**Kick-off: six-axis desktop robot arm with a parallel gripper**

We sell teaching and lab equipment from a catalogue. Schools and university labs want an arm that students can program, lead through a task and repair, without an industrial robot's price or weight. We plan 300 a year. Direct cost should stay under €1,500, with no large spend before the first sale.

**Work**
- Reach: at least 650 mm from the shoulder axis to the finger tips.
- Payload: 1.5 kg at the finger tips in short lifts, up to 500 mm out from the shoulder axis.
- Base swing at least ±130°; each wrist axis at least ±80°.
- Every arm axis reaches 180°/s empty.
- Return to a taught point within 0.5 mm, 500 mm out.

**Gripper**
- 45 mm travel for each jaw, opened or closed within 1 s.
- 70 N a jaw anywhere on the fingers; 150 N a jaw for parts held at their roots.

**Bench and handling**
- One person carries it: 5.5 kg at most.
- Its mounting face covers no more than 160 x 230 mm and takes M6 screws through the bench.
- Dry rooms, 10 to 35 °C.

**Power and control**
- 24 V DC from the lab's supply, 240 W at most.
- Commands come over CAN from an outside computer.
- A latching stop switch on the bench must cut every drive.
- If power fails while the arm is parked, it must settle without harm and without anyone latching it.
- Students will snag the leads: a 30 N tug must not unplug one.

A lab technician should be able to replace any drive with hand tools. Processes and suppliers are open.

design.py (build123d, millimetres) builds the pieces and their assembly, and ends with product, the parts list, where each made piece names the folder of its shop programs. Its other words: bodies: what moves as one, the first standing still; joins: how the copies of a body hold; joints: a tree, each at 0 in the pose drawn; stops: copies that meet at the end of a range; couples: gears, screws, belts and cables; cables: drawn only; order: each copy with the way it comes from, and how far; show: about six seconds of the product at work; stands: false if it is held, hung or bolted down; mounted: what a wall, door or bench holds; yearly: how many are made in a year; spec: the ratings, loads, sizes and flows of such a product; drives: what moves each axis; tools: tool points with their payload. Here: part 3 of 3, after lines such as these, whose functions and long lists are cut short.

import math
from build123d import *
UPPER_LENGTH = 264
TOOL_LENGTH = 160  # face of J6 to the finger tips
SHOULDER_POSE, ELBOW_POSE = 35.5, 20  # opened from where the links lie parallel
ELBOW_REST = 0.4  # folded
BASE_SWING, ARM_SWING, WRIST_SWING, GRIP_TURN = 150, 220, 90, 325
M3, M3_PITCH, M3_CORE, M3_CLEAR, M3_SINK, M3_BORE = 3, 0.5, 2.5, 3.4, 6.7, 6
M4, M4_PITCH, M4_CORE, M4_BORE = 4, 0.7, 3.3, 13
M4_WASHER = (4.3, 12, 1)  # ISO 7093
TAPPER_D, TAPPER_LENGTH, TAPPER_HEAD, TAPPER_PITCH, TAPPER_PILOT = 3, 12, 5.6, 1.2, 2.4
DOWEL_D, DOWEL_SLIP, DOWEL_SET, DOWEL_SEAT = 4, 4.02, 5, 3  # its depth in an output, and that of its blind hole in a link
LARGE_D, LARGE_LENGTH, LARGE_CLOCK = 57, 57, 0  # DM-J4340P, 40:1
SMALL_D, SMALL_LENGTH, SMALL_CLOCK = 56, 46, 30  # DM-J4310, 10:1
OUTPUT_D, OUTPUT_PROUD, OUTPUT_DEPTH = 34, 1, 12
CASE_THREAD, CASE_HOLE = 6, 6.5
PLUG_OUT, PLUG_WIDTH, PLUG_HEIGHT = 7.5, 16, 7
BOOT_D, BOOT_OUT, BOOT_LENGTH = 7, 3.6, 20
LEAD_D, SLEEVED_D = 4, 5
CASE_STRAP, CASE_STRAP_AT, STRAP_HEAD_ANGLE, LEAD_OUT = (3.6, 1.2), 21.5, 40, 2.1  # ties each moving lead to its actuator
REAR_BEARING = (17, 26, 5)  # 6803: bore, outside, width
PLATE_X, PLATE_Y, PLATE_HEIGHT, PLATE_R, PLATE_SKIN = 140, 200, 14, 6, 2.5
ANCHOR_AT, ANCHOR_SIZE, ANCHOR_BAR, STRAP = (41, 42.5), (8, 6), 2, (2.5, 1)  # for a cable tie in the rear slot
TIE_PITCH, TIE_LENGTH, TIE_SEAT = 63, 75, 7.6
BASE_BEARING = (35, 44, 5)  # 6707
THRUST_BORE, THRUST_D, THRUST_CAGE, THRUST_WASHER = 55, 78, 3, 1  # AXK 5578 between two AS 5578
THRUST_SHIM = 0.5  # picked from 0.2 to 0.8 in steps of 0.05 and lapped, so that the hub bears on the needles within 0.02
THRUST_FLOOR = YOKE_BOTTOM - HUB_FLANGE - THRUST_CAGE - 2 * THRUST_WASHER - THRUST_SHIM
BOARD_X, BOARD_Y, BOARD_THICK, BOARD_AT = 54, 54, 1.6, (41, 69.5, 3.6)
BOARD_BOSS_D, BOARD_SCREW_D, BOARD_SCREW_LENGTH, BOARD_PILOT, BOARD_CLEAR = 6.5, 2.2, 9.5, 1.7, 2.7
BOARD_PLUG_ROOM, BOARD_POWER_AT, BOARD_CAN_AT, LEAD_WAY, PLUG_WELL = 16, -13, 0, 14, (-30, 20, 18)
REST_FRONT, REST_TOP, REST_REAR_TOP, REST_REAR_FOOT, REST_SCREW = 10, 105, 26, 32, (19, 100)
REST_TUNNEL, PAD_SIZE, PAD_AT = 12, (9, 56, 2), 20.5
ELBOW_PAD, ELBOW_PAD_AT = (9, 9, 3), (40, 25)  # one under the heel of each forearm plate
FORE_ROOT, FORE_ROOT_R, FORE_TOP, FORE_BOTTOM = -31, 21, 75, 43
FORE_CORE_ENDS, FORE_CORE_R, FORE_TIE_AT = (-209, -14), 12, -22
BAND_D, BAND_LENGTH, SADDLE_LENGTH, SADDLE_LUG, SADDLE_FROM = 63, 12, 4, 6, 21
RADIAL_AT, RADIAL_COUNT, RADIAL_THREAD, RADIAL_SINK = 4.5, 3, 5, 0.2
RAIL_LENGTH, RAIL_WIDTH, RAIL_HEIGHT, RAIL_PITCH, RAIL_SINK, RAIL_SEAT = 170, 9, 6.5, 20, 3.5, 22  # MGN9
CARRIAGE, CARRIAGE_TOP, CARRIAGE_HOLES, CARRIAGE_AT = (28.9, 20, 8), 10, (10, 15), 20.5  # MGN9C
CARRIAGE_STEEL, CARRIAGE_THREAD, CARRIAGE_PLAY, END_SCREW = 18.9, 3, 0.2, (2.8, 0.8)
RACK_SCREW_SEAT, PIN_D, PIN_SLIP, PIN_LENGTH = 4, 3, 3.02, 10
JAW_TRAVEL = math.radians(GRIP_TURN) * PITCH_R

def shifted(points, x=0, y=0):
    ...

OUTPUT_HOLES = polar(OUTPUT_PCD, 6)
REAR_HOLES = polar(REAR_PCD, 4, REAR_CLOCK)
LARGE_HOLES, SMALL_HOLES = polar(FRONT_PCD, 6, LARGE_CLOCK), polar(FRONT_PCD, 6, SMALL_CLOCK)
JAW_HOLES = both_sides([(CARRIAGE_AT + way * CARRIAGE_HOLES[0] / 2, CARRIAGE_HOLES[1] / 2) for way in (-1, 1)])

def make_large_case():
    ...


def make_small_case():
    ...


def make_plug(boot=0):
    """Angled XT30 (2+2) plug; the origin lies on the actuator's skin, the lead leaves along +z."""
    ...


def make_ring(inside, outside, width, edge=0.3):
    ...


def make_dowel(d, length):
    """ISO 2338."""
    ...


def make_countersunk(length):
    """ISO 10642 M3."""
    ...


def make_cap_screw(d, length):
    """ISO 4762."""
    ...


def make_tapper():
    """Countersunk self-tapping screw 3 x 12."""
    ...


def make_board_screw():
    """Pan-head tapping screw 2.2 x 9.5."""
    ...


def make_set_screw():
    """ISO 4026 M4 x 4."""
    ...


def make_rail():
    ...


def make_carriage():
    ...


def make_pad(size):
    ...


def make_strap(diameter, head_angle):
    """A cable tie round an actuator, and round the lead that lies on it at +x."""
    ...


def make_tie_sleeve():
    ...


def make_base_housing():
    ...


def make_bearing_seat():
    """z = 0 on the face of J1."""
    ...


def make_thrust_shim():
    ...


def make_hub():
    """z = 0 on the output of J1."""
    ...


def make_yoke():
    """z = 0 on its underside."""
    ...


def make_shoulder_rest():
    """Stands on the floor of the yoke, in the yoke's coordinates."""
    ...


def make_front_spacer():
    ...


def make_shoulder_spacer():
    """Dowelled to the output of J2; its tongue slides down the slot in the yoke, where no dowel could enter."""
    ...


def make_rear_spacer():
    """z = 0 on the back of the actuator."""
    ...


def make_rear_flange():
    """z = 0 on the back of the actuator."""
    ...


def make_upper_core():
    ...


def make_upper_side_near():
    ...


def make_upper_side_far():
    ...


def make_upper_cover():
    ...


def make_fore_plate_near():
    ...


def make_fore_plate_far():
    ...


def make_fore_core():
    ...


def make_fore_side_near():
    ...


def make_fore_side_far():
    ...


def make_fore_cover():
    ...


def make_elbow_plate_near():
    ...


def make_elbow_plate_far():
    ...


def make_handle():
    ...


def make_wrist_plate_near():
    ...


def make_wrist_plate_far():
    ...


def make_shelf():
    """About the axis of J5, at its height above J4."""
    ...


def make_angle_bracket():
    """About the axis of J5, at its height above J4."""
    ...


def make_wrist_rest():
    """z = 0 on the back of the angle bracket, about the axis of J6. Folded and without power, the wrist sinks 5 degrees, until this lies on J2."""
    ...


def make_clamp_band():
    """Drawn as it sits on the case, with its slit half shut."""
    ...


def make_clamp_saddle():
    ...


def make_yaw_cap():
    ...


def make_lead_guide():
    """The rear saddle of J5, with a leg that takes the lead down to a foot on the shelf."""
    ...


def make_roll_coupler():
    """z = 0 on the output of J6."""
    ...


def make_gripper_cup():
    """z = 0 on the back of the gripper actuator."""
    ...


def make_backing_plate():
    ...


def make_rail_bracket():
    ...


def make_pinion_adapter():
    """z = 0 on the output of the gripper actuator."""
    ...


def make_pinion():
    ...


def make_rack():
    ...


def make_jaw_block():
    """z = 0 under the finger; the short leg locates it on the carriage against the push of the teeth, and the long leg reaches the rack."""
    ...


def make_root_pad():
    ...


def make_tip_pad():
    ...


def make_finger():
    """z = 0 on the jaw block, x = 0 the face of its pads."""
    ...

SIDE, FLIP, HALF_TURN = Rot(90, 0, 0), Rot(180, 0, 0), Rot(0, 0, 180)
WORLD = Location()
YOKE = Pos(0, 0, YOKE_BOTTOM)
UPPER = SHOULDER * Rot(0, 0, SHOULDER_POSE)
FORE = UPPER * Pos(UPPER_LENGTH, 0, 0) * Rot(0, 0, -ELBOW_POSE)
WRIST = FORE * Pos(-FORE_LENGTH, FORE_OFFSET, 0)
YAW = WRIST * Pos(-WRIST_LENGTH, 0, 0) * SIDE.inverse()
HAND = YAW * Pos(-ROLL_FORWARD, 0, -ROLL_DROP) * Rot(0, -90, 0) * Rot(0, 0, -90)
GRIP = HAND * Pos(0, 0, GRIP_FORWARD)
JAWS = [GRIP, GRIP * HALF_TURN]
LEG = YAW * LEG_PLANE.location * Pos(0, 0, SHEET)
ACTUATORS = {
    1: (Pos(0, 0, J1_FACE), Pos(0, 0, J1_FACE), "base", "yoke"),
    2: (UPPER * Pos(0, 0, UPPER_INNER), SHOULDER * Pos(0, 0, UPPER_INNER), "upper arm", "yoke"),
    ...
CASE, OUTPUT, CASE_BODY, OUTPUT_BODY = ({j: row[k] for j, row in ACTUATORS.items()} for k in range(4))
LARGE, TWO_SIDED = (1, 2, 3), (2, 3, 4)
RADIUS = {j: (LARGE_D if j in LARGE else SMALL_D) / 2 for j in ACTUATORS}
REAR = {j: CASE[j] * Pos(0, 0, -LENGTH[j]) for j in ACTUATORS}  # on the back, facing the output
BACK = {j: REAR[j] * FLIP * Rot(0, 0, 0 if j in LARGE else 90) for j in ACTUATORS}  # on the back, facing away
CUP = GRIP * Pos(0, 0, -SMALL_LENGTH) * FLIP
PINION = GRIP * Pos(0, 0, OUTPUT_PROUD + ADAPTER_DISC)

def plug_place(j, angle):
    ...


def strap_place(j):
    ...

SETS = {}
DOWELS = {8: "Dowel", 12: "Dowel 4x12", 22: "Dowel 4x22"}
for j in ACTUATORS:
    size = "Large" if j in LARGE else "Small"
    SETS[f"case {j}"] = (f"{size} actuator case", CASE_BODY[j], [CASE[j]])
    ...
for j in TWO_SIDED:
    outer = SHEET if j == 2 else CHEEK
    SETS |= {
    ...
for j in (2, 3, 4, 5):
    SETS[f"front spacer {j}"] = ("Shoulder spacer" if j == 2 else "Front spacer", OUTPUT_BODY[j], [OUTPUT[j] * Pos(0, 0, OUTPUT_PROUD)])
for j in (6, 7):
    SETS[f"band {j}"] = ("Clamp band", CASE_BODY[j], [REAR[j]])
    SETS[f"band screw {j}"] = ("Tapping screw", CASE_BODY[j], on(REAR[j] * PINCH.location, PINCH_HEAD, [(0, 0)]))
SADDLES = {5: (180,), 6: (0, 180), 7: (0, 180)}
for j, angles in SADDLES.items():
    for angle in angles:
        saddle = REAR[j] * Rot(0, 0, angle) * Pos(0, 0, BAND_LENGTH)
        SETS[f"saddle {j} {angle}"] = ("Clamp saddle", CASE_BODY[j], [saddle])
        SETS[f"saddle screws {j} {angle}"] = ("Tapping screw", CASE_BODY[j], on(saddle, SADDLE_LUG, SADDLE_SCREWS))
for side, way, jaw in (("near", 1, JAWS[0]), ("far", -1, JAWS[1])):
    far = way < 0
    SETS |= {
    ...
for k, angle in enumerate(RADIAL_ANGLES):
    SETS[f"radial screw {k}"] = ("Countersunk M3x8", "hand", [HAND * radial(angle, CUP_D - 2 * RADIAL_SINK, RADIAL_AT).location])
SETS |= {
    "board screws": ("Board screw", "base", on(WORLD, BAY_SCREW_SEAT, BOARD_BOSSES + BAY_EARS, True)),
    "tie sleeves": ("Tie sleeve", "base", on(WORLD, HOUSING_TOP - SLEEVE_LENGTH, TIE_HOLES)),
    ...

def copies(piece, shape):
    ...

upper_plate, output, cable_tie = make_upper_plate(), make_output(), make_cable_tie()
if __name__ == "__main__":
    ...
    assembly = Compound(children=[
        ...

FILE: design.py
        Pos(0, 0, PLATE_HEIGHT) * make_base_housing(),  # Base housing-1
        CASE[1] * make_bearing_seat(),  # Bearing seat-1
        CASE[1] * make_ring(39, *BASE_BEARING[1:]),  # Base bearing outer-1
        CASE[1] * make_ring(BASE_BEARING[0], 38.9, BASE_BEARING[2]),  # Base bearing inner-1
        Pos(0, 0, THRUST_FLOOR) * make_thrust_shim(),  # Thrust shim-1
        Pos(0, 0, THRUST_FLOOR + THRUST_SHIM) * make_ring(THRUST_BORE, THRUST_D, THRUST_WASHER, 0.2),  # Thrust washer-1
        Pos(0, 0, THRUST_FLOOR + THRUST_SHIM + THRUST_WASHER) * make_ring(THRUST_BORE, THRUST_D, THRUST_CAGE + THRUST_WASHER, 0.2),  # Thrust cage-1
        Pos(ANCHOR_AT[0], 0, ANCHOR_AT[1] + ANCHOR_BAR) * cable_tie,  # Cable tie-1
        FORE * Pos(FORE_TIE_AT, FORE_BOTTOM, 0) * SIDE * cable_tie,  # Cable tie-2
        OUTPUT[1] * Pos(0, 0, OUTPUT_PROUD) * make_hub(),  # Hub-1
        YOKE * make_yoke(),  # Yoke-1
        YOKE * make_shoulder_rest(),  # Shoulder rest-1
        Pos(PAD_AT, 0, REST_TOP) * make_pad(PAD_SIZE),  # Rest pad-1
        UPPER * upper_plate,  # Upper arm plate-1
        UPPER * Pos(UPPER_LENGTH, 0, 0) * Rot(0, 180, 0) * upper_plate,  # Upper arm plate-2
        UPPER * make_upper_core(),  # Upper arm core-1
        UPPER * make_upper_side_near(),  # Upper arm filler near-1
        UPPER * make_upper_side_far(),  # Upper arm filler far-1
        UPPER * make_upper_cover(),  # Upper arm cover-1
        FORE * make_elbow_plate_near(),  # Elbow plate near-1
        FORE * make_elbow_plate_far(),  # Elbow plate far-1
        FORE * make_handle(),  # Handle-1
        FORE * make_fore_plate_near(),  # Forearm plate near-1
        FORE * make_fore_plate_far(),  # Forearm plate far-1
        FORE * make_fore_core(),  # Forearm core-1
        FORE * make_fore_side_near(),  # Forearm filler near-1
        FORE * make_fore_side_far(),  # Forearm filler far-1
        FORE * make_fore_cover(),  # Forearm cover-1
        WRIST * make_wrist_plate_near(),  # Wrist plate near-1
        WRIST * make_wrist_plate_far(),  # Wrist plate far-1
        YAW * make_shelf(),  # Shelf-1
        REAR[5] * make_yaw_cap(),  # Yaw cap-1
        REAR[5] * Pos(0, 0, BAND_LENGTH) * make_lead_guide(),  # Lead guide-1
        YAW * make_angle_bracket(),  # Angle bracket-1
        LEG * make_wrist_rest(),  # Wrist rest-1
        HAND * Pos(0, 0, OUTPUT_PROUD) * make_roll_coupler(),  # Roll coupler-1
        CUP * make_gripper_cup(),  # Gripper cup-1
        GRIP * make_backing_plate(),  # Backing plate-1
        GRIP * make_rail_bracket(),  # Rail bracket-1
        GRIP * Pos(0, 0, RAIL_SEAT) * make_rail(),  # Rail-1
        GRIP * Pos(0, 0, OUTPUT_PROUD) * make_pinion_adapter(),  # Pinion adapter-1
        PINION * make_pinion(),  # Pinion-1
        *copies("Large actuator case", make_large_case()),  # Large actuator case
        *copies("Large actuator output", output),  # Large actuator output
        *copies("Small actuator case", make_small_case()),  # Small actuator case
        *copies("Small actuator output", output),  # Small actuator output
        *copies("Lead plug", make_plug()),  # Lead plug
        *copies("Wrist plug", make_plug(BOOT_LENGTH)),  # Wrist plug
        *copies("Terminator plug", make_plug()),  # Terminator plug
        *copies("Large strap", make_strap(LARGE_D, STRAP_HEAD_ANGLE)),  # Large strap
        *copies("Small strap", make_strap(SMALL_D, -STRAP_HEAD_ANGLE)),  # Small strap
        *copies("Tie sleeve", make_tie_sleeve()),  # Tie sleeve
        *copies("Elbow pad", make_pad(ELBOW_PAD)),  # Elbow pad
        *copies("Shoulder spacer", make_shoulder_spacer()),  # Shoulder spacer
        *copies("Front spacer", make_front_spacer()),  # Front spacer
        *copies("Rear spacer", make_rear_spacer()),  # Rear spacer
        *copies("Rear flange", make_rear_flange()),  # Rear flange

        *copies("Rear bearing outer", make_ring(20, *REAR_BEARING[1:])),  # Rear bearing outer
        *copies("Rear bearing inner", make_ring(REAR_BEARING[0], 19.9, REAR_BEARING[2])),  # Rear bearing inner
        *copies("Clamp band", make_clamp_band()),  # Clamp band
        *copies("Clamp saddle", make_clamp_saddle()),  # Clamp saddle
        *copies("Carriage", make_carriage()),  # Carriage
        *copies("Rack", make_rack()),  # Rack
        *copies("Jaw block", make_jaw_block()),  # Jaw block
        *copies("Finger", make_finger()),  # Finger
        *copies("Root pad", make_root_pad()),  # Root pad
        *copies("Tip pad", make_tip_pad()),  # Tip pad
        *copies("Dowel", make_dowel(DOWEL_D, 8)),  # Dowel
        *copies("Dowel 4x12", make_dowel(DOWEL_D, 12)),  # Dowel 4x12
        *copies("Dowel 4x22", make_dowel(DOWEL_D, 22)),  # Dowel 4x22
        *copies("Dowel 3x10", make_dowel(PIN_D, PIN_LENGTH)),  # Dowel 3x10
        *copies("Countersunk M3x6", make_countersunk(6)),  # Countersunk M3x6
        *copies("Countersunk M3x8", make_countersunk(8)),  # Countersunk M3x8
        *copies("Countersunk M3x12", make_countersunk(12)),  # Countersunk M3x12
        *copies("Countersunk M3x14", make_countersunk(14)),  # Countersunk M3x14
        *copies("Countersunk M3x16", make_countersunk(16)),  # Countersunk M3x16
        *copies("Countersunk M3x22", make_countersunk(22)),  # Countersunk M3x22
        *copies("Cap screw M3x6", make_cap_screw(M3, 6)),  # Cap screw M3x6
        *copies("Cap screw M3x8", make_cap_screw(M3, 8)),  # Cap screw M3x8
        *copies("Cap screw M3x20", make_cap_screw(M3, 20)),  # Cap screw M3x20
        *copies("Cap screw M3x25", make_cap_screw(M3, 25)),  # Cap screw M3x25
        *copies("Cap screw M4x75", make_cap_screw(M4, TIE_LENGTH)),  # Cap screw M4x75
        *copies("Washer M4", make_ring(*M4_WASHER, 0.05)),  # Washer M4
        *copies("Tapping screw", make_tapper()),  # Tapping screw
        *copies("Board screw", make_board_screw()),  # Board screw
        *copies("Set screw", make_set_screw()),  # Set screw
    ])


# ================================================================ the product
def names(*sets):
    """The copies of these sets, numbered as in the assembly."""
    found, count = {}, {}
    for key, (piece, _, places) in SETS.items():
        first = count.get(piece, 0)
        count[piece] = first + len(places)
        found[key] = [f"{piece}-{first + k + 1}" for k in range(len(places))]
    return [name for key in sets for name in found[key]]


def point(frame, x=0, y=0, z=0):
    return [round(v, 4) for v in (frame * Pos(x, y, z)).position]


def heading(frame, x=0, y=0, z=1):
    return [round(v, 6) for v in ((frame * Pos(x, y, z)).position - frame.position).normalized()]


def put(pieces, frame=WORLD, way=(0, 0, 1), travel=40):
    """A step of assembly: these copies come from that way of the frame."""
    return {"put": pieces if isinstance(pieces, list) else [pieces], "from": heading(frame, *way), "travel": travel}


def fit(*sets, way=(0, 0, 1), travel=30):
    """A step for sets that come along their own axis."""
    return put(names(*sets), SETS[sets[0]][2][0], way, travel)


def group(name, *steps):
    return {"group": name, "steps": list(steps)}


UP, DOWN, BEHIND = (0, 1, 0), (0, -1, 0), (0, 0, -1)


def actuator(j):
    """An actuator with its dowels, and with its plugs unless they go in through the base."""
    plugs = [fit(key, way=(1, 0, 0), travel=12) for key in SETS if key.startswith(f"plug {j} ") and j > 1]
    return [{"put": names(f"case {j}", f"output {j}")}, fit(f"dowels {j}"), *plugs]


def two_sided(j):
    """The bearing is pressed into its spacer by its outer ring, aside; the flange then slips in by hand."""
    return group(f"J{j}", *actuator(j), {"put": names(f"strap {j}"), "in_place": "tied"},
                 group(f"bearing {j}", {"put": names(f"rear spacer {j}")}, fit(f"outer ring {j}", f"inner ring {j}")),
                 put(f"@bearing {j}", BACK[j]), fit(f"spacer screws {j}"), fit(f"flange {j}"), fit(f"front spacer {j}"))


def saddled(j):
    return [step for angle in SADDLES[j] for step in (fit(f"saddle {j} {angle}", way=(1, 0, 0)), fit(f"saddle screws {j} {angle}"))]


def clamped(j):
    return [fit(f"band {j}", way=BEHIND), fit(f"band screw {j}"), *saddled(j)]


def jaw_steps(side):
    return [group(f"{side} block", {"put": names(f"block {side}")}, fit(f"rack pins {side}", way=BEHIND)), put(f"@{side} block", GRIP),
            fit(f"rack {side}", way=BEHIND), fit(f"rack screws {side}"),
            group(f"{side} finger", {"put": names(f"finger {side}")}, fit(f"root pad {side}", f"tip pad {side}", way=BEHIND)),
            put(f"@{side} finger", GRIP, travel=70), fit(f"finger screws {side}")]


def link_side(link, side, plate, filler, frame):
    way = (0, 0, 1 if side == "near" else -1)
    return group(f"{link} {side}", {"put": [plate]}, put(filler, frame, way), fit(f"{link} side screws {side}"))


# Screws in metal go in with medium thread locker, M3 at 1 N m and the M4 ties, on their sleeves, at 1.5 N m; those that
# clamp printed pieces at 0.3 N m, the fingers' at 0.2. The thrust shim is picked by the gap measured under the hub's flange.
# The sleeves are faced to the height measured over each arm's plate and housing, less their squeeze.
# At J2, J3 and J4 the driven side is tightened first; a 14 mm pin through the centre holes holds the link meanwhile.
# At J2 the tongue is first turned against the flanks that the outstretched arm loads. Each jaw block is pushed with its short leg
# against its carriage while it is screwed down.
# Racks and pinion are greased. The two racks centre the rail on the pinion before the rail's screws are tightened.
ORDER = [
    group("turret", *actuator(1),
          group("seat", {"put": ["Bearing seat-1"]}, put(["Base bearing outer-1", "Base bearing inner-1"], way=BEHIND)),
          put("@seat"), fit("seat screws")),
    group("base", {"put": ["Base plate-1"]}, put("Bus board-1", way=BEHIND), put("Bay cover-1", way=BEHIND), fit("board screws"),
          put("Base housing-1"), fit("tie sleeves", travel=80), put("@turret", travel=90),
          fit("tie washers"), fit("tie screws", travel=90), fit("plug 1 180", way=(1, 0, 0)), fit("plug 1 0", way=(1, 0, 0)),
          {"put": ["Cable tie-1"], "in_place": "tied"}),
    {"put": ["@base"]},
    put("Thrust shim-1"), put(["Thrust cage-1", "Thrust washer-1"]), put("Hub-1"), put("Yoke-1"), fit("hub screws"), fit("yoke screws"),
    put("Shoulder rest-1", way=(1, 0, 0)), fit("rest screw near"), fit("rest screw far"), put("Rest pad-1"),
    two_sided(2), two_sided(3),
    link_side("upper", "near", "Upper arm plate-1", "Upper arm filler near-1", UPPER),
    link_side("upper", "far", "Upper arm plate-2", "Upper arm filler far-1", UPPER),
    group("upper arm", {"put": ["@upper near"]}, put("@J2", UPPER, BEHIND), fit("front screws 2"), put("@J3", UPPER, BEHIND), fit("front screws 3"),
          put("Upper arm core-1", UPPER, UP, 70), fit("upper core screws near"), put("@upper far", UPPER, BEHIND),
          fit("rear screws 2", "rear screws 3"), fit("upper core screws far"), put("Upper arm cover-1", UPPER, DOWN), fit("upper cover screws"), fit("elbow pads")),
    put("@upper arm", travel=70), fit("output screws 2"), fit("flange screws 2"),
    two_sided(4),
    link_side("fore", "near", "Forearm plate near-1", "Forearm filler near-1", FORE),
    link_side("fore", "far", "Forearm plate far-1", "Forearm filler far-1", FORE),
    group("forearm", {"put": ["@fore near"]}, put("@J4", FORE, BEHIND), fit("front screws 4"), put("Forearm core-1", FORE, DOWN, 60), fit("fore core screws near"),
          {"put": ["Cable tie-2"], "in_place": "tied"}, put("@fore far", FORE, BEHIND), fit("rear screws 4"), fit("fore core screws far"),
          put("Forearm cover-1", FORE, UP), fit("fore cover screws")),
    group("elbow", {"put": ["Elbow plate near-1"]}, fit("root dowels")),
    put("@elbow", FORE), fit("output screws 3"), put("@forearm", FORE, BEHIND), fit("root screws near"),
    put("Handle-1", FORE, BEHIND), fit("handle screws near"),
    put("Elbow plate far-1", FORE, BEHIND), fit("flange screws 3"), fit("root screws far"), fit("handle screws far"),
    group("gripper", *actuator(7), *clamped(7), put("Gripper cup-1", CUP), fit("cup screws"),
          put("Pinion adapter-1", GRIP), fit("output screws 7"), put("Pinion-1", GRIP), fit("set screw"),
          put("Backing plate-1", GRIP), fit("front screws 7"), put("Rail bracket-1", GRIP),
          group("slide", {"put": ["Rail-1", *names("carriage near", "carriage far")]}, *jaw_steps("near"), *jaw_steps("far")),
          put("@slide", GRIP), fit("rail screws")),
    group("roll", *actuator(6), *clamped(6), put("Roll coupler-1", HAND), fit("output screws 6"), put("@gripper", HAND),
          *[fit(f"radial screw {k}") for k in range(RADIAL_COUNT)]),
    group("wrist", *actuator(5), put("Yaw cap-1", BACK[5]), fit("cap screws"), *saddled(5), put("Lead guide-1", YAW, (1, 0, 0)),
          put("Shelf-1", CASE[5]), fit("front screws 5"), fit("guide screws"), fit("front spacer 5"), put("Angle bracket-1", CASE[5]), fit("output screws 5"),
          put("@roll", YAW, BEHIND, 80), fit("leg screws"), put("Wrist rest-1", LEG), fit("wrist rest screws")),
    put("Wrist plate near-1", WRIST), fit("output screws 4"), put("@wrist", YAW, (-1, 0, 0), 90), fit("shelf screws near"),
    put("Wrist plate far-1", WRIST, BEHIND), fit("flange screws 4"), fit("shelf screws far"),
]

BODIES = {
    "base": [],
    "yoke": ["Base bearing inner-1", "Thrust cage-1", "Hub-1", "Yoke-1", "Shoulder rest-1", "Rest pad-1"],
    "upper arm": ["Upper arm plate-1", "Upper arm plate-2", "Upper arm core-1", "Upper arm filler near-1", "Upper arm filler far-1", "Upper arm cover-1"],
    "forearm": ["Elbow plate near-1", "Elbow plate far-1", "Handle-1", "Forearm plate near-1", "Forearm plate far-1", "Forearm core-1",
                "Forearm filler near-1", "Forearm filler far-1", "Forearm cover-1", "Cable tie-2"],
    "wrist": ["Wrist plate near-1", "Wrist plate far-1", "Shelf-1", "Yaw cap-1", "Lead guide-1"],
    "yaw": ["Angle bracket-1", "Wrist rest-1"],
    "hand": ["Roll coupler-1", "Gripper cup-1", "Backing plate-1", "Rail bracket-1", "Rail-1"],
    "pinion": ["Pinion adapter-1", "Pinion-1"],
    "near jaw": [],
    "far jaw": [],
}
for key, (_, body, _) in SETS.items():
    BODIES[body] += names(key)


def made(name, material, finish):
    return {name: {"folder": name.lower().replace(" ", "_"), "material": material, "finish": finish}}


def tapped_holes(points, start, end):
    return [{"male": False, "d": M3, "pitch": M3_PITCH, "from": [x, y, start], "to": [x, y, end]} for x, y in points]


def actuator_pieces(size, name, grams, length, front_holes):
    case_holes = tapped_holes(front_holes, 0, -CASE_THREAD) + tapped_holes(REAR_HOLES, -length, CASE_THREAD - length)
    common = {"bought": name, "finish": "#232325 paint", "material": "aluminium 6061-T6"}
    return {f"{size} actuator case": {**common, "grams": grams - 40, "threads": case_holes},
            f"{size} actuator output": {**common, "grams": 40, "threads": tapped_holes(OUTPUT_HOLES, OUTPUT_PROUD, OUTPUT_PROUD - CASE_THREAD)}}


ALUMINIUM, SILVER, BLACK, LIME = "aluminium 5052-H32", "aluminium", "#2a2a2c plastic", "#d2e82e plastic"
PIECES = {}
for name in ("Bearing seat", "Hub", "Yoke", "Upper arm plate", "Elbow plate near", "Elbow plate far", "Forearm plate near", "Forearm plate far",
             "Wrist plate near", "Wrist plate far", "Shelf", "Angle bracket", "Front spacer", "Rear spacer", "Rear flange", "Roll coupler",
             "Shoulder spacer", "Gripper cup", "Backing plate", "Jaw block"):
    PIECES |= made(name, ALUMINIUM, SILVER)
for name in ("Base plate", "Bay cover", "Base housing", "Shoulder rest", "Upper arm core", "Forearm core", "Handle", "Yaw cap", "Lead guide",
             "Clamp band", "Clamp saddle", "Finger"):
    PIECES |= made(name, "ABS", BLACK)
for name in ("Upper arm filler near", "Upper arm filler far", "Forearm filler near", "Forearm filler far"):
    PIECES |= made(name, "PLA", BLACK)
for name in ("Upper arm cover", "Forearm cover", "Wrist rest"):
    PIECES |= made(name, "PLA", LIME)
for name in ("Pinion adapter", "Rack"):
    PIECES |= made(name, "aluminium 7075-T6", SILVER)
for name in ("Root pad", "Tip pad"):
    PIECES |= made(name, "rubber NBR", "black rubber")
PIECES |= made("Rail bracket", "ABS", LIME) | made("Tie sleeve", "aluminium 6061-T6", SILVER) | made("Thrust shim", "stainless steel 304", "steel")
PIECES |= made("Pinion", "steel C45", "blackened steel") | made("Bus board", "FR4", "green plastic")
PIECES |= actuator_pieces("Large", "Damiao DM-J4340P servo actuator 24 V 2.5 A, 40:1 planetary, CAN driver, two 14-bit encoders", 370, LARGE_LENGTH, LARGE_HOLES)
PIECES |= actuator_pieces("Small", "Damiao DM-J4310 servo actuator 24 V 2.5 A, 10:1 planetary, CAN driver, two 14-bit encoders", 300, SMALL_LENGTH, SMALL_HOLES)
PIECES |= {f"Countersunk M3x{length}": {"bought": f"ISO10642 M3x{length}", "finish": "steel"} for length in (6, 8, 12, 14, 16, 22)}
PIECES |= {name: {"bought": f"ISO2338 {DOWEL_D}x{length}"} for length, name in DOWELS.items()}
PIECES |= {f"Cap screw {size}": {"bought": f"ISO4762 {size}", "finish": "steel"} for size in ("M3x6", "M3x8", "M3x20", "M3x25", "M4x75")}
BASE_BALLS = {"bought": "ball bearing 6707-ZZ 35 x 44 x 5", "material": "bearing steel 100Cr6", "finish": "steel"}
THRUST = {"bought": "needle thrust bearing AXK 5578 with two washers AS 5578", "material": "bearing steel 100Cr6", "finish": "steel"}
GUIDE = {"bought": "linear guide MGN9 x 170 with two MGN9C carriages", "material": "stainless steel 420"}
PLUG = {"material": "PA6", "finish": "black plastic"}
PIECES |= {
    "Base bearing outer": {**BASE_BALLS, "grams": 9}, "Base bearing inner": {**BASE_BALLS, "grams": 6},
    "Thrust cage": {**THRUST, "grams": 52},  # with the upper washer, which turns with the yoke while the cage runs at half its speed
    "Thrust washer": {**THRUST, "grams": 18},
    "Rear bearing outer": {"bought": "BEARING 6803"}, "Rear bearing inner": {"bought": "BEARING 6803"},
    "Rail": {**GUIDE, "finish": "steel", "grams": 65},
    "Carriage": {**GUIDE, "finish": "blackened steel", "grams": 16, "threads": tapped_holes(shifted(JAW_HOLES, -CARRIAGE_AT), CARRIAGE_TOP, CARRIAGE_TOP - CARRIAGE_THREAD)},
    "Cable tie": {"bought": "cable tie 2.5 x 100", **PLUG, "flexible": True},
    **{f"{size} strap": {"bought": "cable tie 3.6 x 250", **PLUG, "flexible": True} for size in ("Large", "Small")},
    "Wrist plug": {"bought": "angled XT30 (2+2) plug 15 A with boot", **PLUG, "grams": 4},
    "Lead plug": {"bought": "angled XT30 (2+2) plug 15 A", **PLUG, "grams": 3},
    "Terminator plug": {"bought": "XT30 (2+2) plug with 120 ohm CAN terminator", **PLUG, "grams": 3},
    "Rest pad": {"bought": "self-adhesive silicone strip 9 x 2, 56 long", "material": "silicone", "finish": "black rubber"},
    "Elbow pad": {"bought": "self-adhesive silicone bumper 9 x 9 x 3", "material": "silicone", "finish": "black rubber"},
    "Dowel 3x10": {"bought": f"ISO2338 {PIN_D}x{PIN_LENGTH}"},
    "Washer M4": {"bought": "large washer ISO 7093 M4, 4.3 x 12 x 1", "material": "mild steel S235", "finish": "zinc steel"},
    "Set screw": {"bought": "ISO4026 M4x4"}, "Board screw": {"bought": f"TAPPING {BOARD_SCREW_D}x{BOARD_SCREW_LENGTH}"},
    "Tapping screw": {"bought": "countersunk self-tapping screw 3 x 12", "material": "stainless steel 304", "finish": "steel",
                      "threads": [{"male": True, "d": TAPPER_D, "pitch": -TAPPER_PITCH, "from": [0, 0, (TAPPER_D - TAPPER_HEAD) / 2], "to": [0, 0, -TAPPER_LENGTH]}]},
}

JOINS = [["Base bearing outer-1", "Bearing seat-1", "press"], ["Rest pad-1", "Shoulder rest-1", "glue"],
         ["Cable tie-1", "Base housing-1", "tie"], ["Cable tie-2", "Forearm core-1", "tie"],
         *[[dowel, "Elbow plate near-1", "press"] for dowel in names("root dowels")],
         *[[pad, "Upper arm core-1", "glue"] for pad in names("elbow pads")], *[[*names(f"band {j}", f"case {j}"), "clamp"] for j in (6, 7)]]
for j in ACTUATORS:
    # An m6 dowel in the H7 hole of an output is a tight transition fit, drawn size on size
    JOINS += [[dowel, *names(f"output {j}"), "press"] for dowel in names(f"dowels {j}")]
    JOINS += [[*names(key, f"case {j}"), "press"] for key in SETS if key.startswith(f"plug {j} ")]
for j in TWO_SIDED:
    JOINS += [[*names(f"outer ring {j}", f"rear spacer {j}"), "press"], [*names(f"strap {j}", f"case {j}"), "tie"]]
for side in ("near", "far"):
    JOINS += [[pin, *names(f"block {side}"), "press"] for pin in names(f"rack pins {side}")]
    JOINS += [[*names(f"{pad} pad {side}", f"finger {side}"), "glue"] for pad in ("root", "tip")]


def hinge(name, parent, child, frame, way, low, high):
    return {"name": name, "type": "hinge", "on": parent, "moves": child, "at": point(frame), "axis": heading(frame, 0, 0, way), "range": [low, high]}


def drive(joint, j):
    rated, peak, speed = (9, 27, 216) if j in LARGE else (3, 7, 720)
    return {"joint": joint, "by": names(f"case {j}", f"output {j}"), "rated": rated, "peak": peak, "speed": speed, "brake": False}


def via(body, frame, at, way):
    return [body, point(frame, *at), heading(frame, *way)]


def plugged(j, angle, way):
    """Where a lead leaves (1) or enters (-1) a plug."""
    return via(CASE_BODY[j], plug_place(j, angle), (BOOT_OUT, 0, BOOT_LENGTH if j > 4 else PLUG_HEIGHT / 2), (0, 0, way))


def strapped(j, way):
    """Where a lead passes under the cable tie round an actuator, away from its plug (1) or toward it (-1)."""
    return via(CASE_BODY[j], strap_place(j), (RADIUS[j] + LEAD_OUT, 0, 0), (0, 0, way))


def lead(d, *through):
    return {"d": d, "finish": "black rubber", "through": list(through)}


# One rail: 24 V DC, 10 A, from an outside supply that gives 14.6 A at most, into socket J1 of the bus board. It passes a 10 A
# fuse, a transistor that brings it up in 7 ms, and a breaker that latches it off at 12.5 A, and leaves by socket J3. The breaker
# reads a shunt in the return through an amplifier, which takes under 1 mA at 5 V from a regulator on the board. The latching
# stop switch on socket J2 carries 5 mA; open, it turns that transistor off, which cuts all seven drives and resets the breaker.
# Between fuse and transistor, a suppressor diode and an electrolytic capacitor damp the supply lead as it is plugged in.
# On the arm's side of the transistor, a chopper burns what the motors feed back: from 26.5 V, 94 W in 7.5 ohms.
# CAN comes into socket J4 from a USB adapter whose own terminator is off, is ended by 120 ohms on the board, and leaves by
# socket J5. Four-core leads (2 x 1 mm2 in PTFE and a twisted pair) with 15 A plugs chain the actuators from the base to the
# gripper, where a plug holds the second 120 ohms. Each actuator has its driver, two encoders and temperature sensors inside.
# Its 2.5 A rated and 7.5 A peak flow in its windings; from the rail it takes only its losses and its work, stalled at peak
# about 60 W or 2.5 A. The arm holds its rated load stretched out with 5 A and lifts it with 9 A; the controller shares out 10 A at most.
# There are no brakes and no fans: without power the arm sinks.
# Supply, adapter and stop switch stand on the bench and aren't drawn, nor are the plugs on the board
BOARD_FRONT, BOARD_MIDDLE = BOARD_AT[0] - BOARD_X / 2, BOARD_AT[1]
FORE_TIED = FORE_BOTTOM + ANCHOR_BAR + LEAD_OUT
LEADS = [
    lead(2, via("base", WORLD, (BOARD_FRONT, BOARD_MIDDLE + BOARD_CAN_AT, 7.7), (-1, 0, 0)), via("base", WORLD, (1.5, 57, 9.7), (0, -1, 0.1)),
         via("base", WORLD, (1.5, 44, 10.2), (0, -1, 0)), via("base", WORLD, (-1.7, 21, 6), (-0.1, -1, -0.2)), via("base", WORLD, (-19.5, 3.3, 4.2), (-1, 0, 0)),
         via("base", plug_place(1, 180), (BOOT_OUT, -3.3, -PLUG_HEIGHT / 2), (0, 0, 1))),  # the twisted pair of the first lead
    lead(LEAD_D, via("base", WORLD, (BOARD_FRONT, BOARD_MIDDLE + BOARD_POWER_AT, 7.7), (-1, 0, 0)), via("base", WORLD, (1.5, 44, 7), (0, -1, 0)),
         via("base", WORLD, (1.5, 21, 4.5), (0, -1, 0)), via("base", WORLD, (-19.5, 0, 4.2), (-1, 0, 0)),
         via("base", plug_place(1, 180), (BOOT_OUT, 0, -PLUG_HEIGHT / 2), (0, 0, 1))),
    # This lead is tied at the base and on J2, and slides in the tunnel of the shoulder rest, so that its loop serves both joints.
    lead(LEAD_D, plugged(1, 0, 1), via("base", WORLD, (45, 0, ANCHOR_AT[1] - LEAD_OUT), (1, 0, 0)), via("base", WORLD, (85, 38, 44), (0.4, 1, 0.1)),
         via("base", WORLD, (88, 88, 68), (-0.4, 0.2, 1)), via("yoke", WORLD, (66, 58, 94), (-0.2, -1, 0.1)), via("yoke", WORLD, (36, 0, 94), (-1, 0, 0)),
         via("yoke", WORLD, (-24, 0, 94), (-1, 0, 0)), via("upper arm", UPPER, (-34, -15, 9), (0.25, 1, 0)), strapped(2, -1), plugged(2, 180, -1)),
    lead(LEAD_D, plugged(2, 0, 1), via("upper arm", UPPER, (46, 0, -1.5), (1, 0, 0)), via("upper arm", UPPER, (80, 0, 0), (1, 0, 0)),
         via("upper arm", UPPER, (184, 0, 0), (1, 0, 0)), via("upper arm", UPPER, (218, 0, -1.5), (1, 0, 0)), plugged(3, 180, -1)),
    # The loop behind the elbow pays out over its 220 degrees.
    lead(LEAD_D, plugged(3, 0, 1), strapped(3, 1), via("upper arm", UPPER, (UPPER_LENGTH + 46, 0, 9), (1, 0, 0)), via("forearm", FORE, (61, 35, 4), (0.1, 1, -0.1)),
         via("forearm", FORE, (43, 53, 0), (-1, -0.05, 0)), via("forearm", FORE, (12, 49, 0), (-1, -0.05, 0)),
         via("forearm", FORE, (FORE_TIE_AT, FORE_TIED, 0), (-1, 0, 0)), via("forearm", FORE, (-70, 52, 0), (-1, 0, 0)), via("forearm", FORE, (-170, 54, 0), (-1, 0, 0)),
         via("forearm", FORE, (-197.5, 54, 4), (-1, 0, 0)), plugged(4, 0, -1)),
    # The three wrist leads are about 200 long with their plugs: their loops pay out over +-90 degrees.
    lead(LEAD_D, plugged(4, 180, 1), strapped(4, 1), via("wrist", WRIST, (-41, -11, 36), (-0.15, -0.3, 1)),
         via("wrist", WRIST, (-44, 5, 62), (0, 1, 0)), via("wrist", WRIST, (-44, 22, 42), (0.05, 0, -1)), via("wrist", WRIST, (-42, 22, 17), (0, 0, -1)),
         via("wrist", WRIST, (-43, 40, 0), (-0.15, 1, 0)), plugged(5, 0, -1)),
    lead(SLEEVED_D, plugged(5, 180, 1), via("wrist", YAW, (-45, 12, 39), (-0.7, 0.7, -0.05)), via("wrist", YAW, (-60, 38, 24), (-0.3, 0.6, -0.75)),
         via("yaw", YAW, (-62, 52, -8), (0.15, 0.25, -1)), via("yaw", YAW, (-44, 54, -22), (0.95, -0.2, 0.2)),
         via("yaw", YAW, (-24, 39, -7), (0.75, -0.5, 0.4)), plugged(6, 180, -1)),
    lead(SLEEVED_D, plugged(6, 0, 1), via("yaw", HAND, (37, 3, 6), (0.3, 0.25, 0.9)), via("hand", HAND, (42, 25, 62), (-0.05, 0.45, 0.9)),
         via("hand", HAND, (28, 48, 77), (-0.8, 0.6, 0)), via("hand", HAND, (8, 46, 62), (-0.45, -0.55, -0.7)), plugged(7, 0, -1)),
]

ELBOW_FOLDED = ELBOW_REST - ELBOW_POSE
DRIVES = [drive(joint, j) for j, joint in enumerate(("base yaw", "shoulder", "elbow", "wrist pitch", "wrist yaw", "roll", "grip"), 1)]
# A carriage bears 7.35 N m, and the finger tips are 86 from the rack. So the gripper's driver is limited to 1.2 N m: 70 N a jaw,
# 6 N m on a carriage. Only for work that lies on the root pads, 39 from the rack at most, is the limit lifted: 150 N, 5.9 N m.
GRIP_LIMIT = DRIVES[-1]["limit"] = 1.2

product = {
    "name": "Six-axis desktop robot arm with parallel gripper",
    "yearly": 300,
    "pieces": PIECES,
    "bodies": BODIES,
    "joins": JOINS,
    "joints": [
        hinge("base yaw", "base", "yoke", CASE[1], 1, -BASE_SWING, BASE_SWING),
        hinge("shoulder", "yoke", "upper arm", CASE[2], 1, -SHOULDER_POSE, ARM_SWING - SHOULDER_POSE),
        hinge("elbow", "upper arm", "forearm", CASE[3], -1, ELBOW_FOLDED, ELBOW_FOLDED + ARM_SWING),
        hinge("wrist pitch", "forearm", "wrist", CASE[4], -1, -WRIST_SWING, WRIST_SWING),
        hinge("wrist yaw", "wrist", "yaw", CASE[5], -1, -WRIST_SWING, WRIST_SWING),
        hinge("roll", "yaw", "hand", CASE[6], 1, -WRIST_SWING, WRIST_SWING),
        hinge("grip", "hand", "pinion", CASE[7], -1, 0, GRIP_TURN),
        *[{"name": f"{side} jaw", "type": "slide", "on": "hand", "moves": f"{side} jaw", "at": point(jaw, CARRIAGE_AT, 0, RAIL_SEAT + RAIL_HEIGHT / 2),
           "axis": heading(jaw, 1, 0, 0), "range": [0, JAW_TRAVEL]} for side, jaw in zip(("near", "far"), JAWS)],
    ],
    "stops": [{"joint": "shoulder", "at": -SHOULDER_POSE, "between": ["Upper arm core-1", "Rest pad-1"]},
              {"joint": "elbow", "at": ELBOW_FOLDED, "between": ["Forearm plate near-1", "Elbow pad-1"]}],
    "couples": [{"follows": f"{side} jaw", "drive": "grip", "ratio": JAW_TRAVEL / GRIP_TURN, "between": [*names(f"rack {side}"), "Pinion-1"]} for side in ("near", "far")],
    "drives": DRIVES,
    "tools": [{"on": "Rail-1", "at": point(HAND, 0, 0, TOOL_LENGTH), "payload_kg": 1.5}],
    "cables": LEADS,
    "order": ORDER,
    "show": [
        {"move": {"base yaw": 40, "shoulder": 75, "elbow": 45, "wrist pitch": -20, "grip": GRIP_TURN}, "seconds": 1.5},
        {"move": {"grip": 110}, "seconds": 0.6},
        {"move": {"base yaw": 0, "shoulder": 45, "elbow": 60, "wrist pitch": 10, "wrist yaw": 45, "roll": 80}, "seconds": 1.2},
        {"move": {"base yaw": -70, "shoulder": 80, "elbow": 55, "wrist pitch": -25, "wrist yaw": -30, "roll": -45}, "seconds": 1.3},
        {"move": {"grip": GRIP_TURN}, "seconds": 0.5},
        {"move": {"base yaw": 0, "shoulder": 0, "elbow": 0, "wrist pitch": 0, "wrist yaw": 0, "roll": 0, "grip": 0}, "seconds": 1.4},
    ],
    "stands": False,
    "mounted": ["Base plate-1"],  # by four M6 through the bench, or for light work by a G-clamp on its rear edge
    # The printed pieces are drawn solid; their 15 to 45 % infill takes about 0.5 kg off the mass as drawn
    "spec": {"grams": 4700, "volts": 24, "watts": 240,
             "work": [{"drive": "grip", "by": "motor", "out": "near jaw", "travel": 45, "newtons": 70, "rated": 1000 * GRIP_LIMIT},  # anywhere on the fingers
                      {"drive": "grip", "by": "motor", "out": "near jaw", "travel": 45, "newtons": 150, "rated": 3000}]},  # on the root pads
}
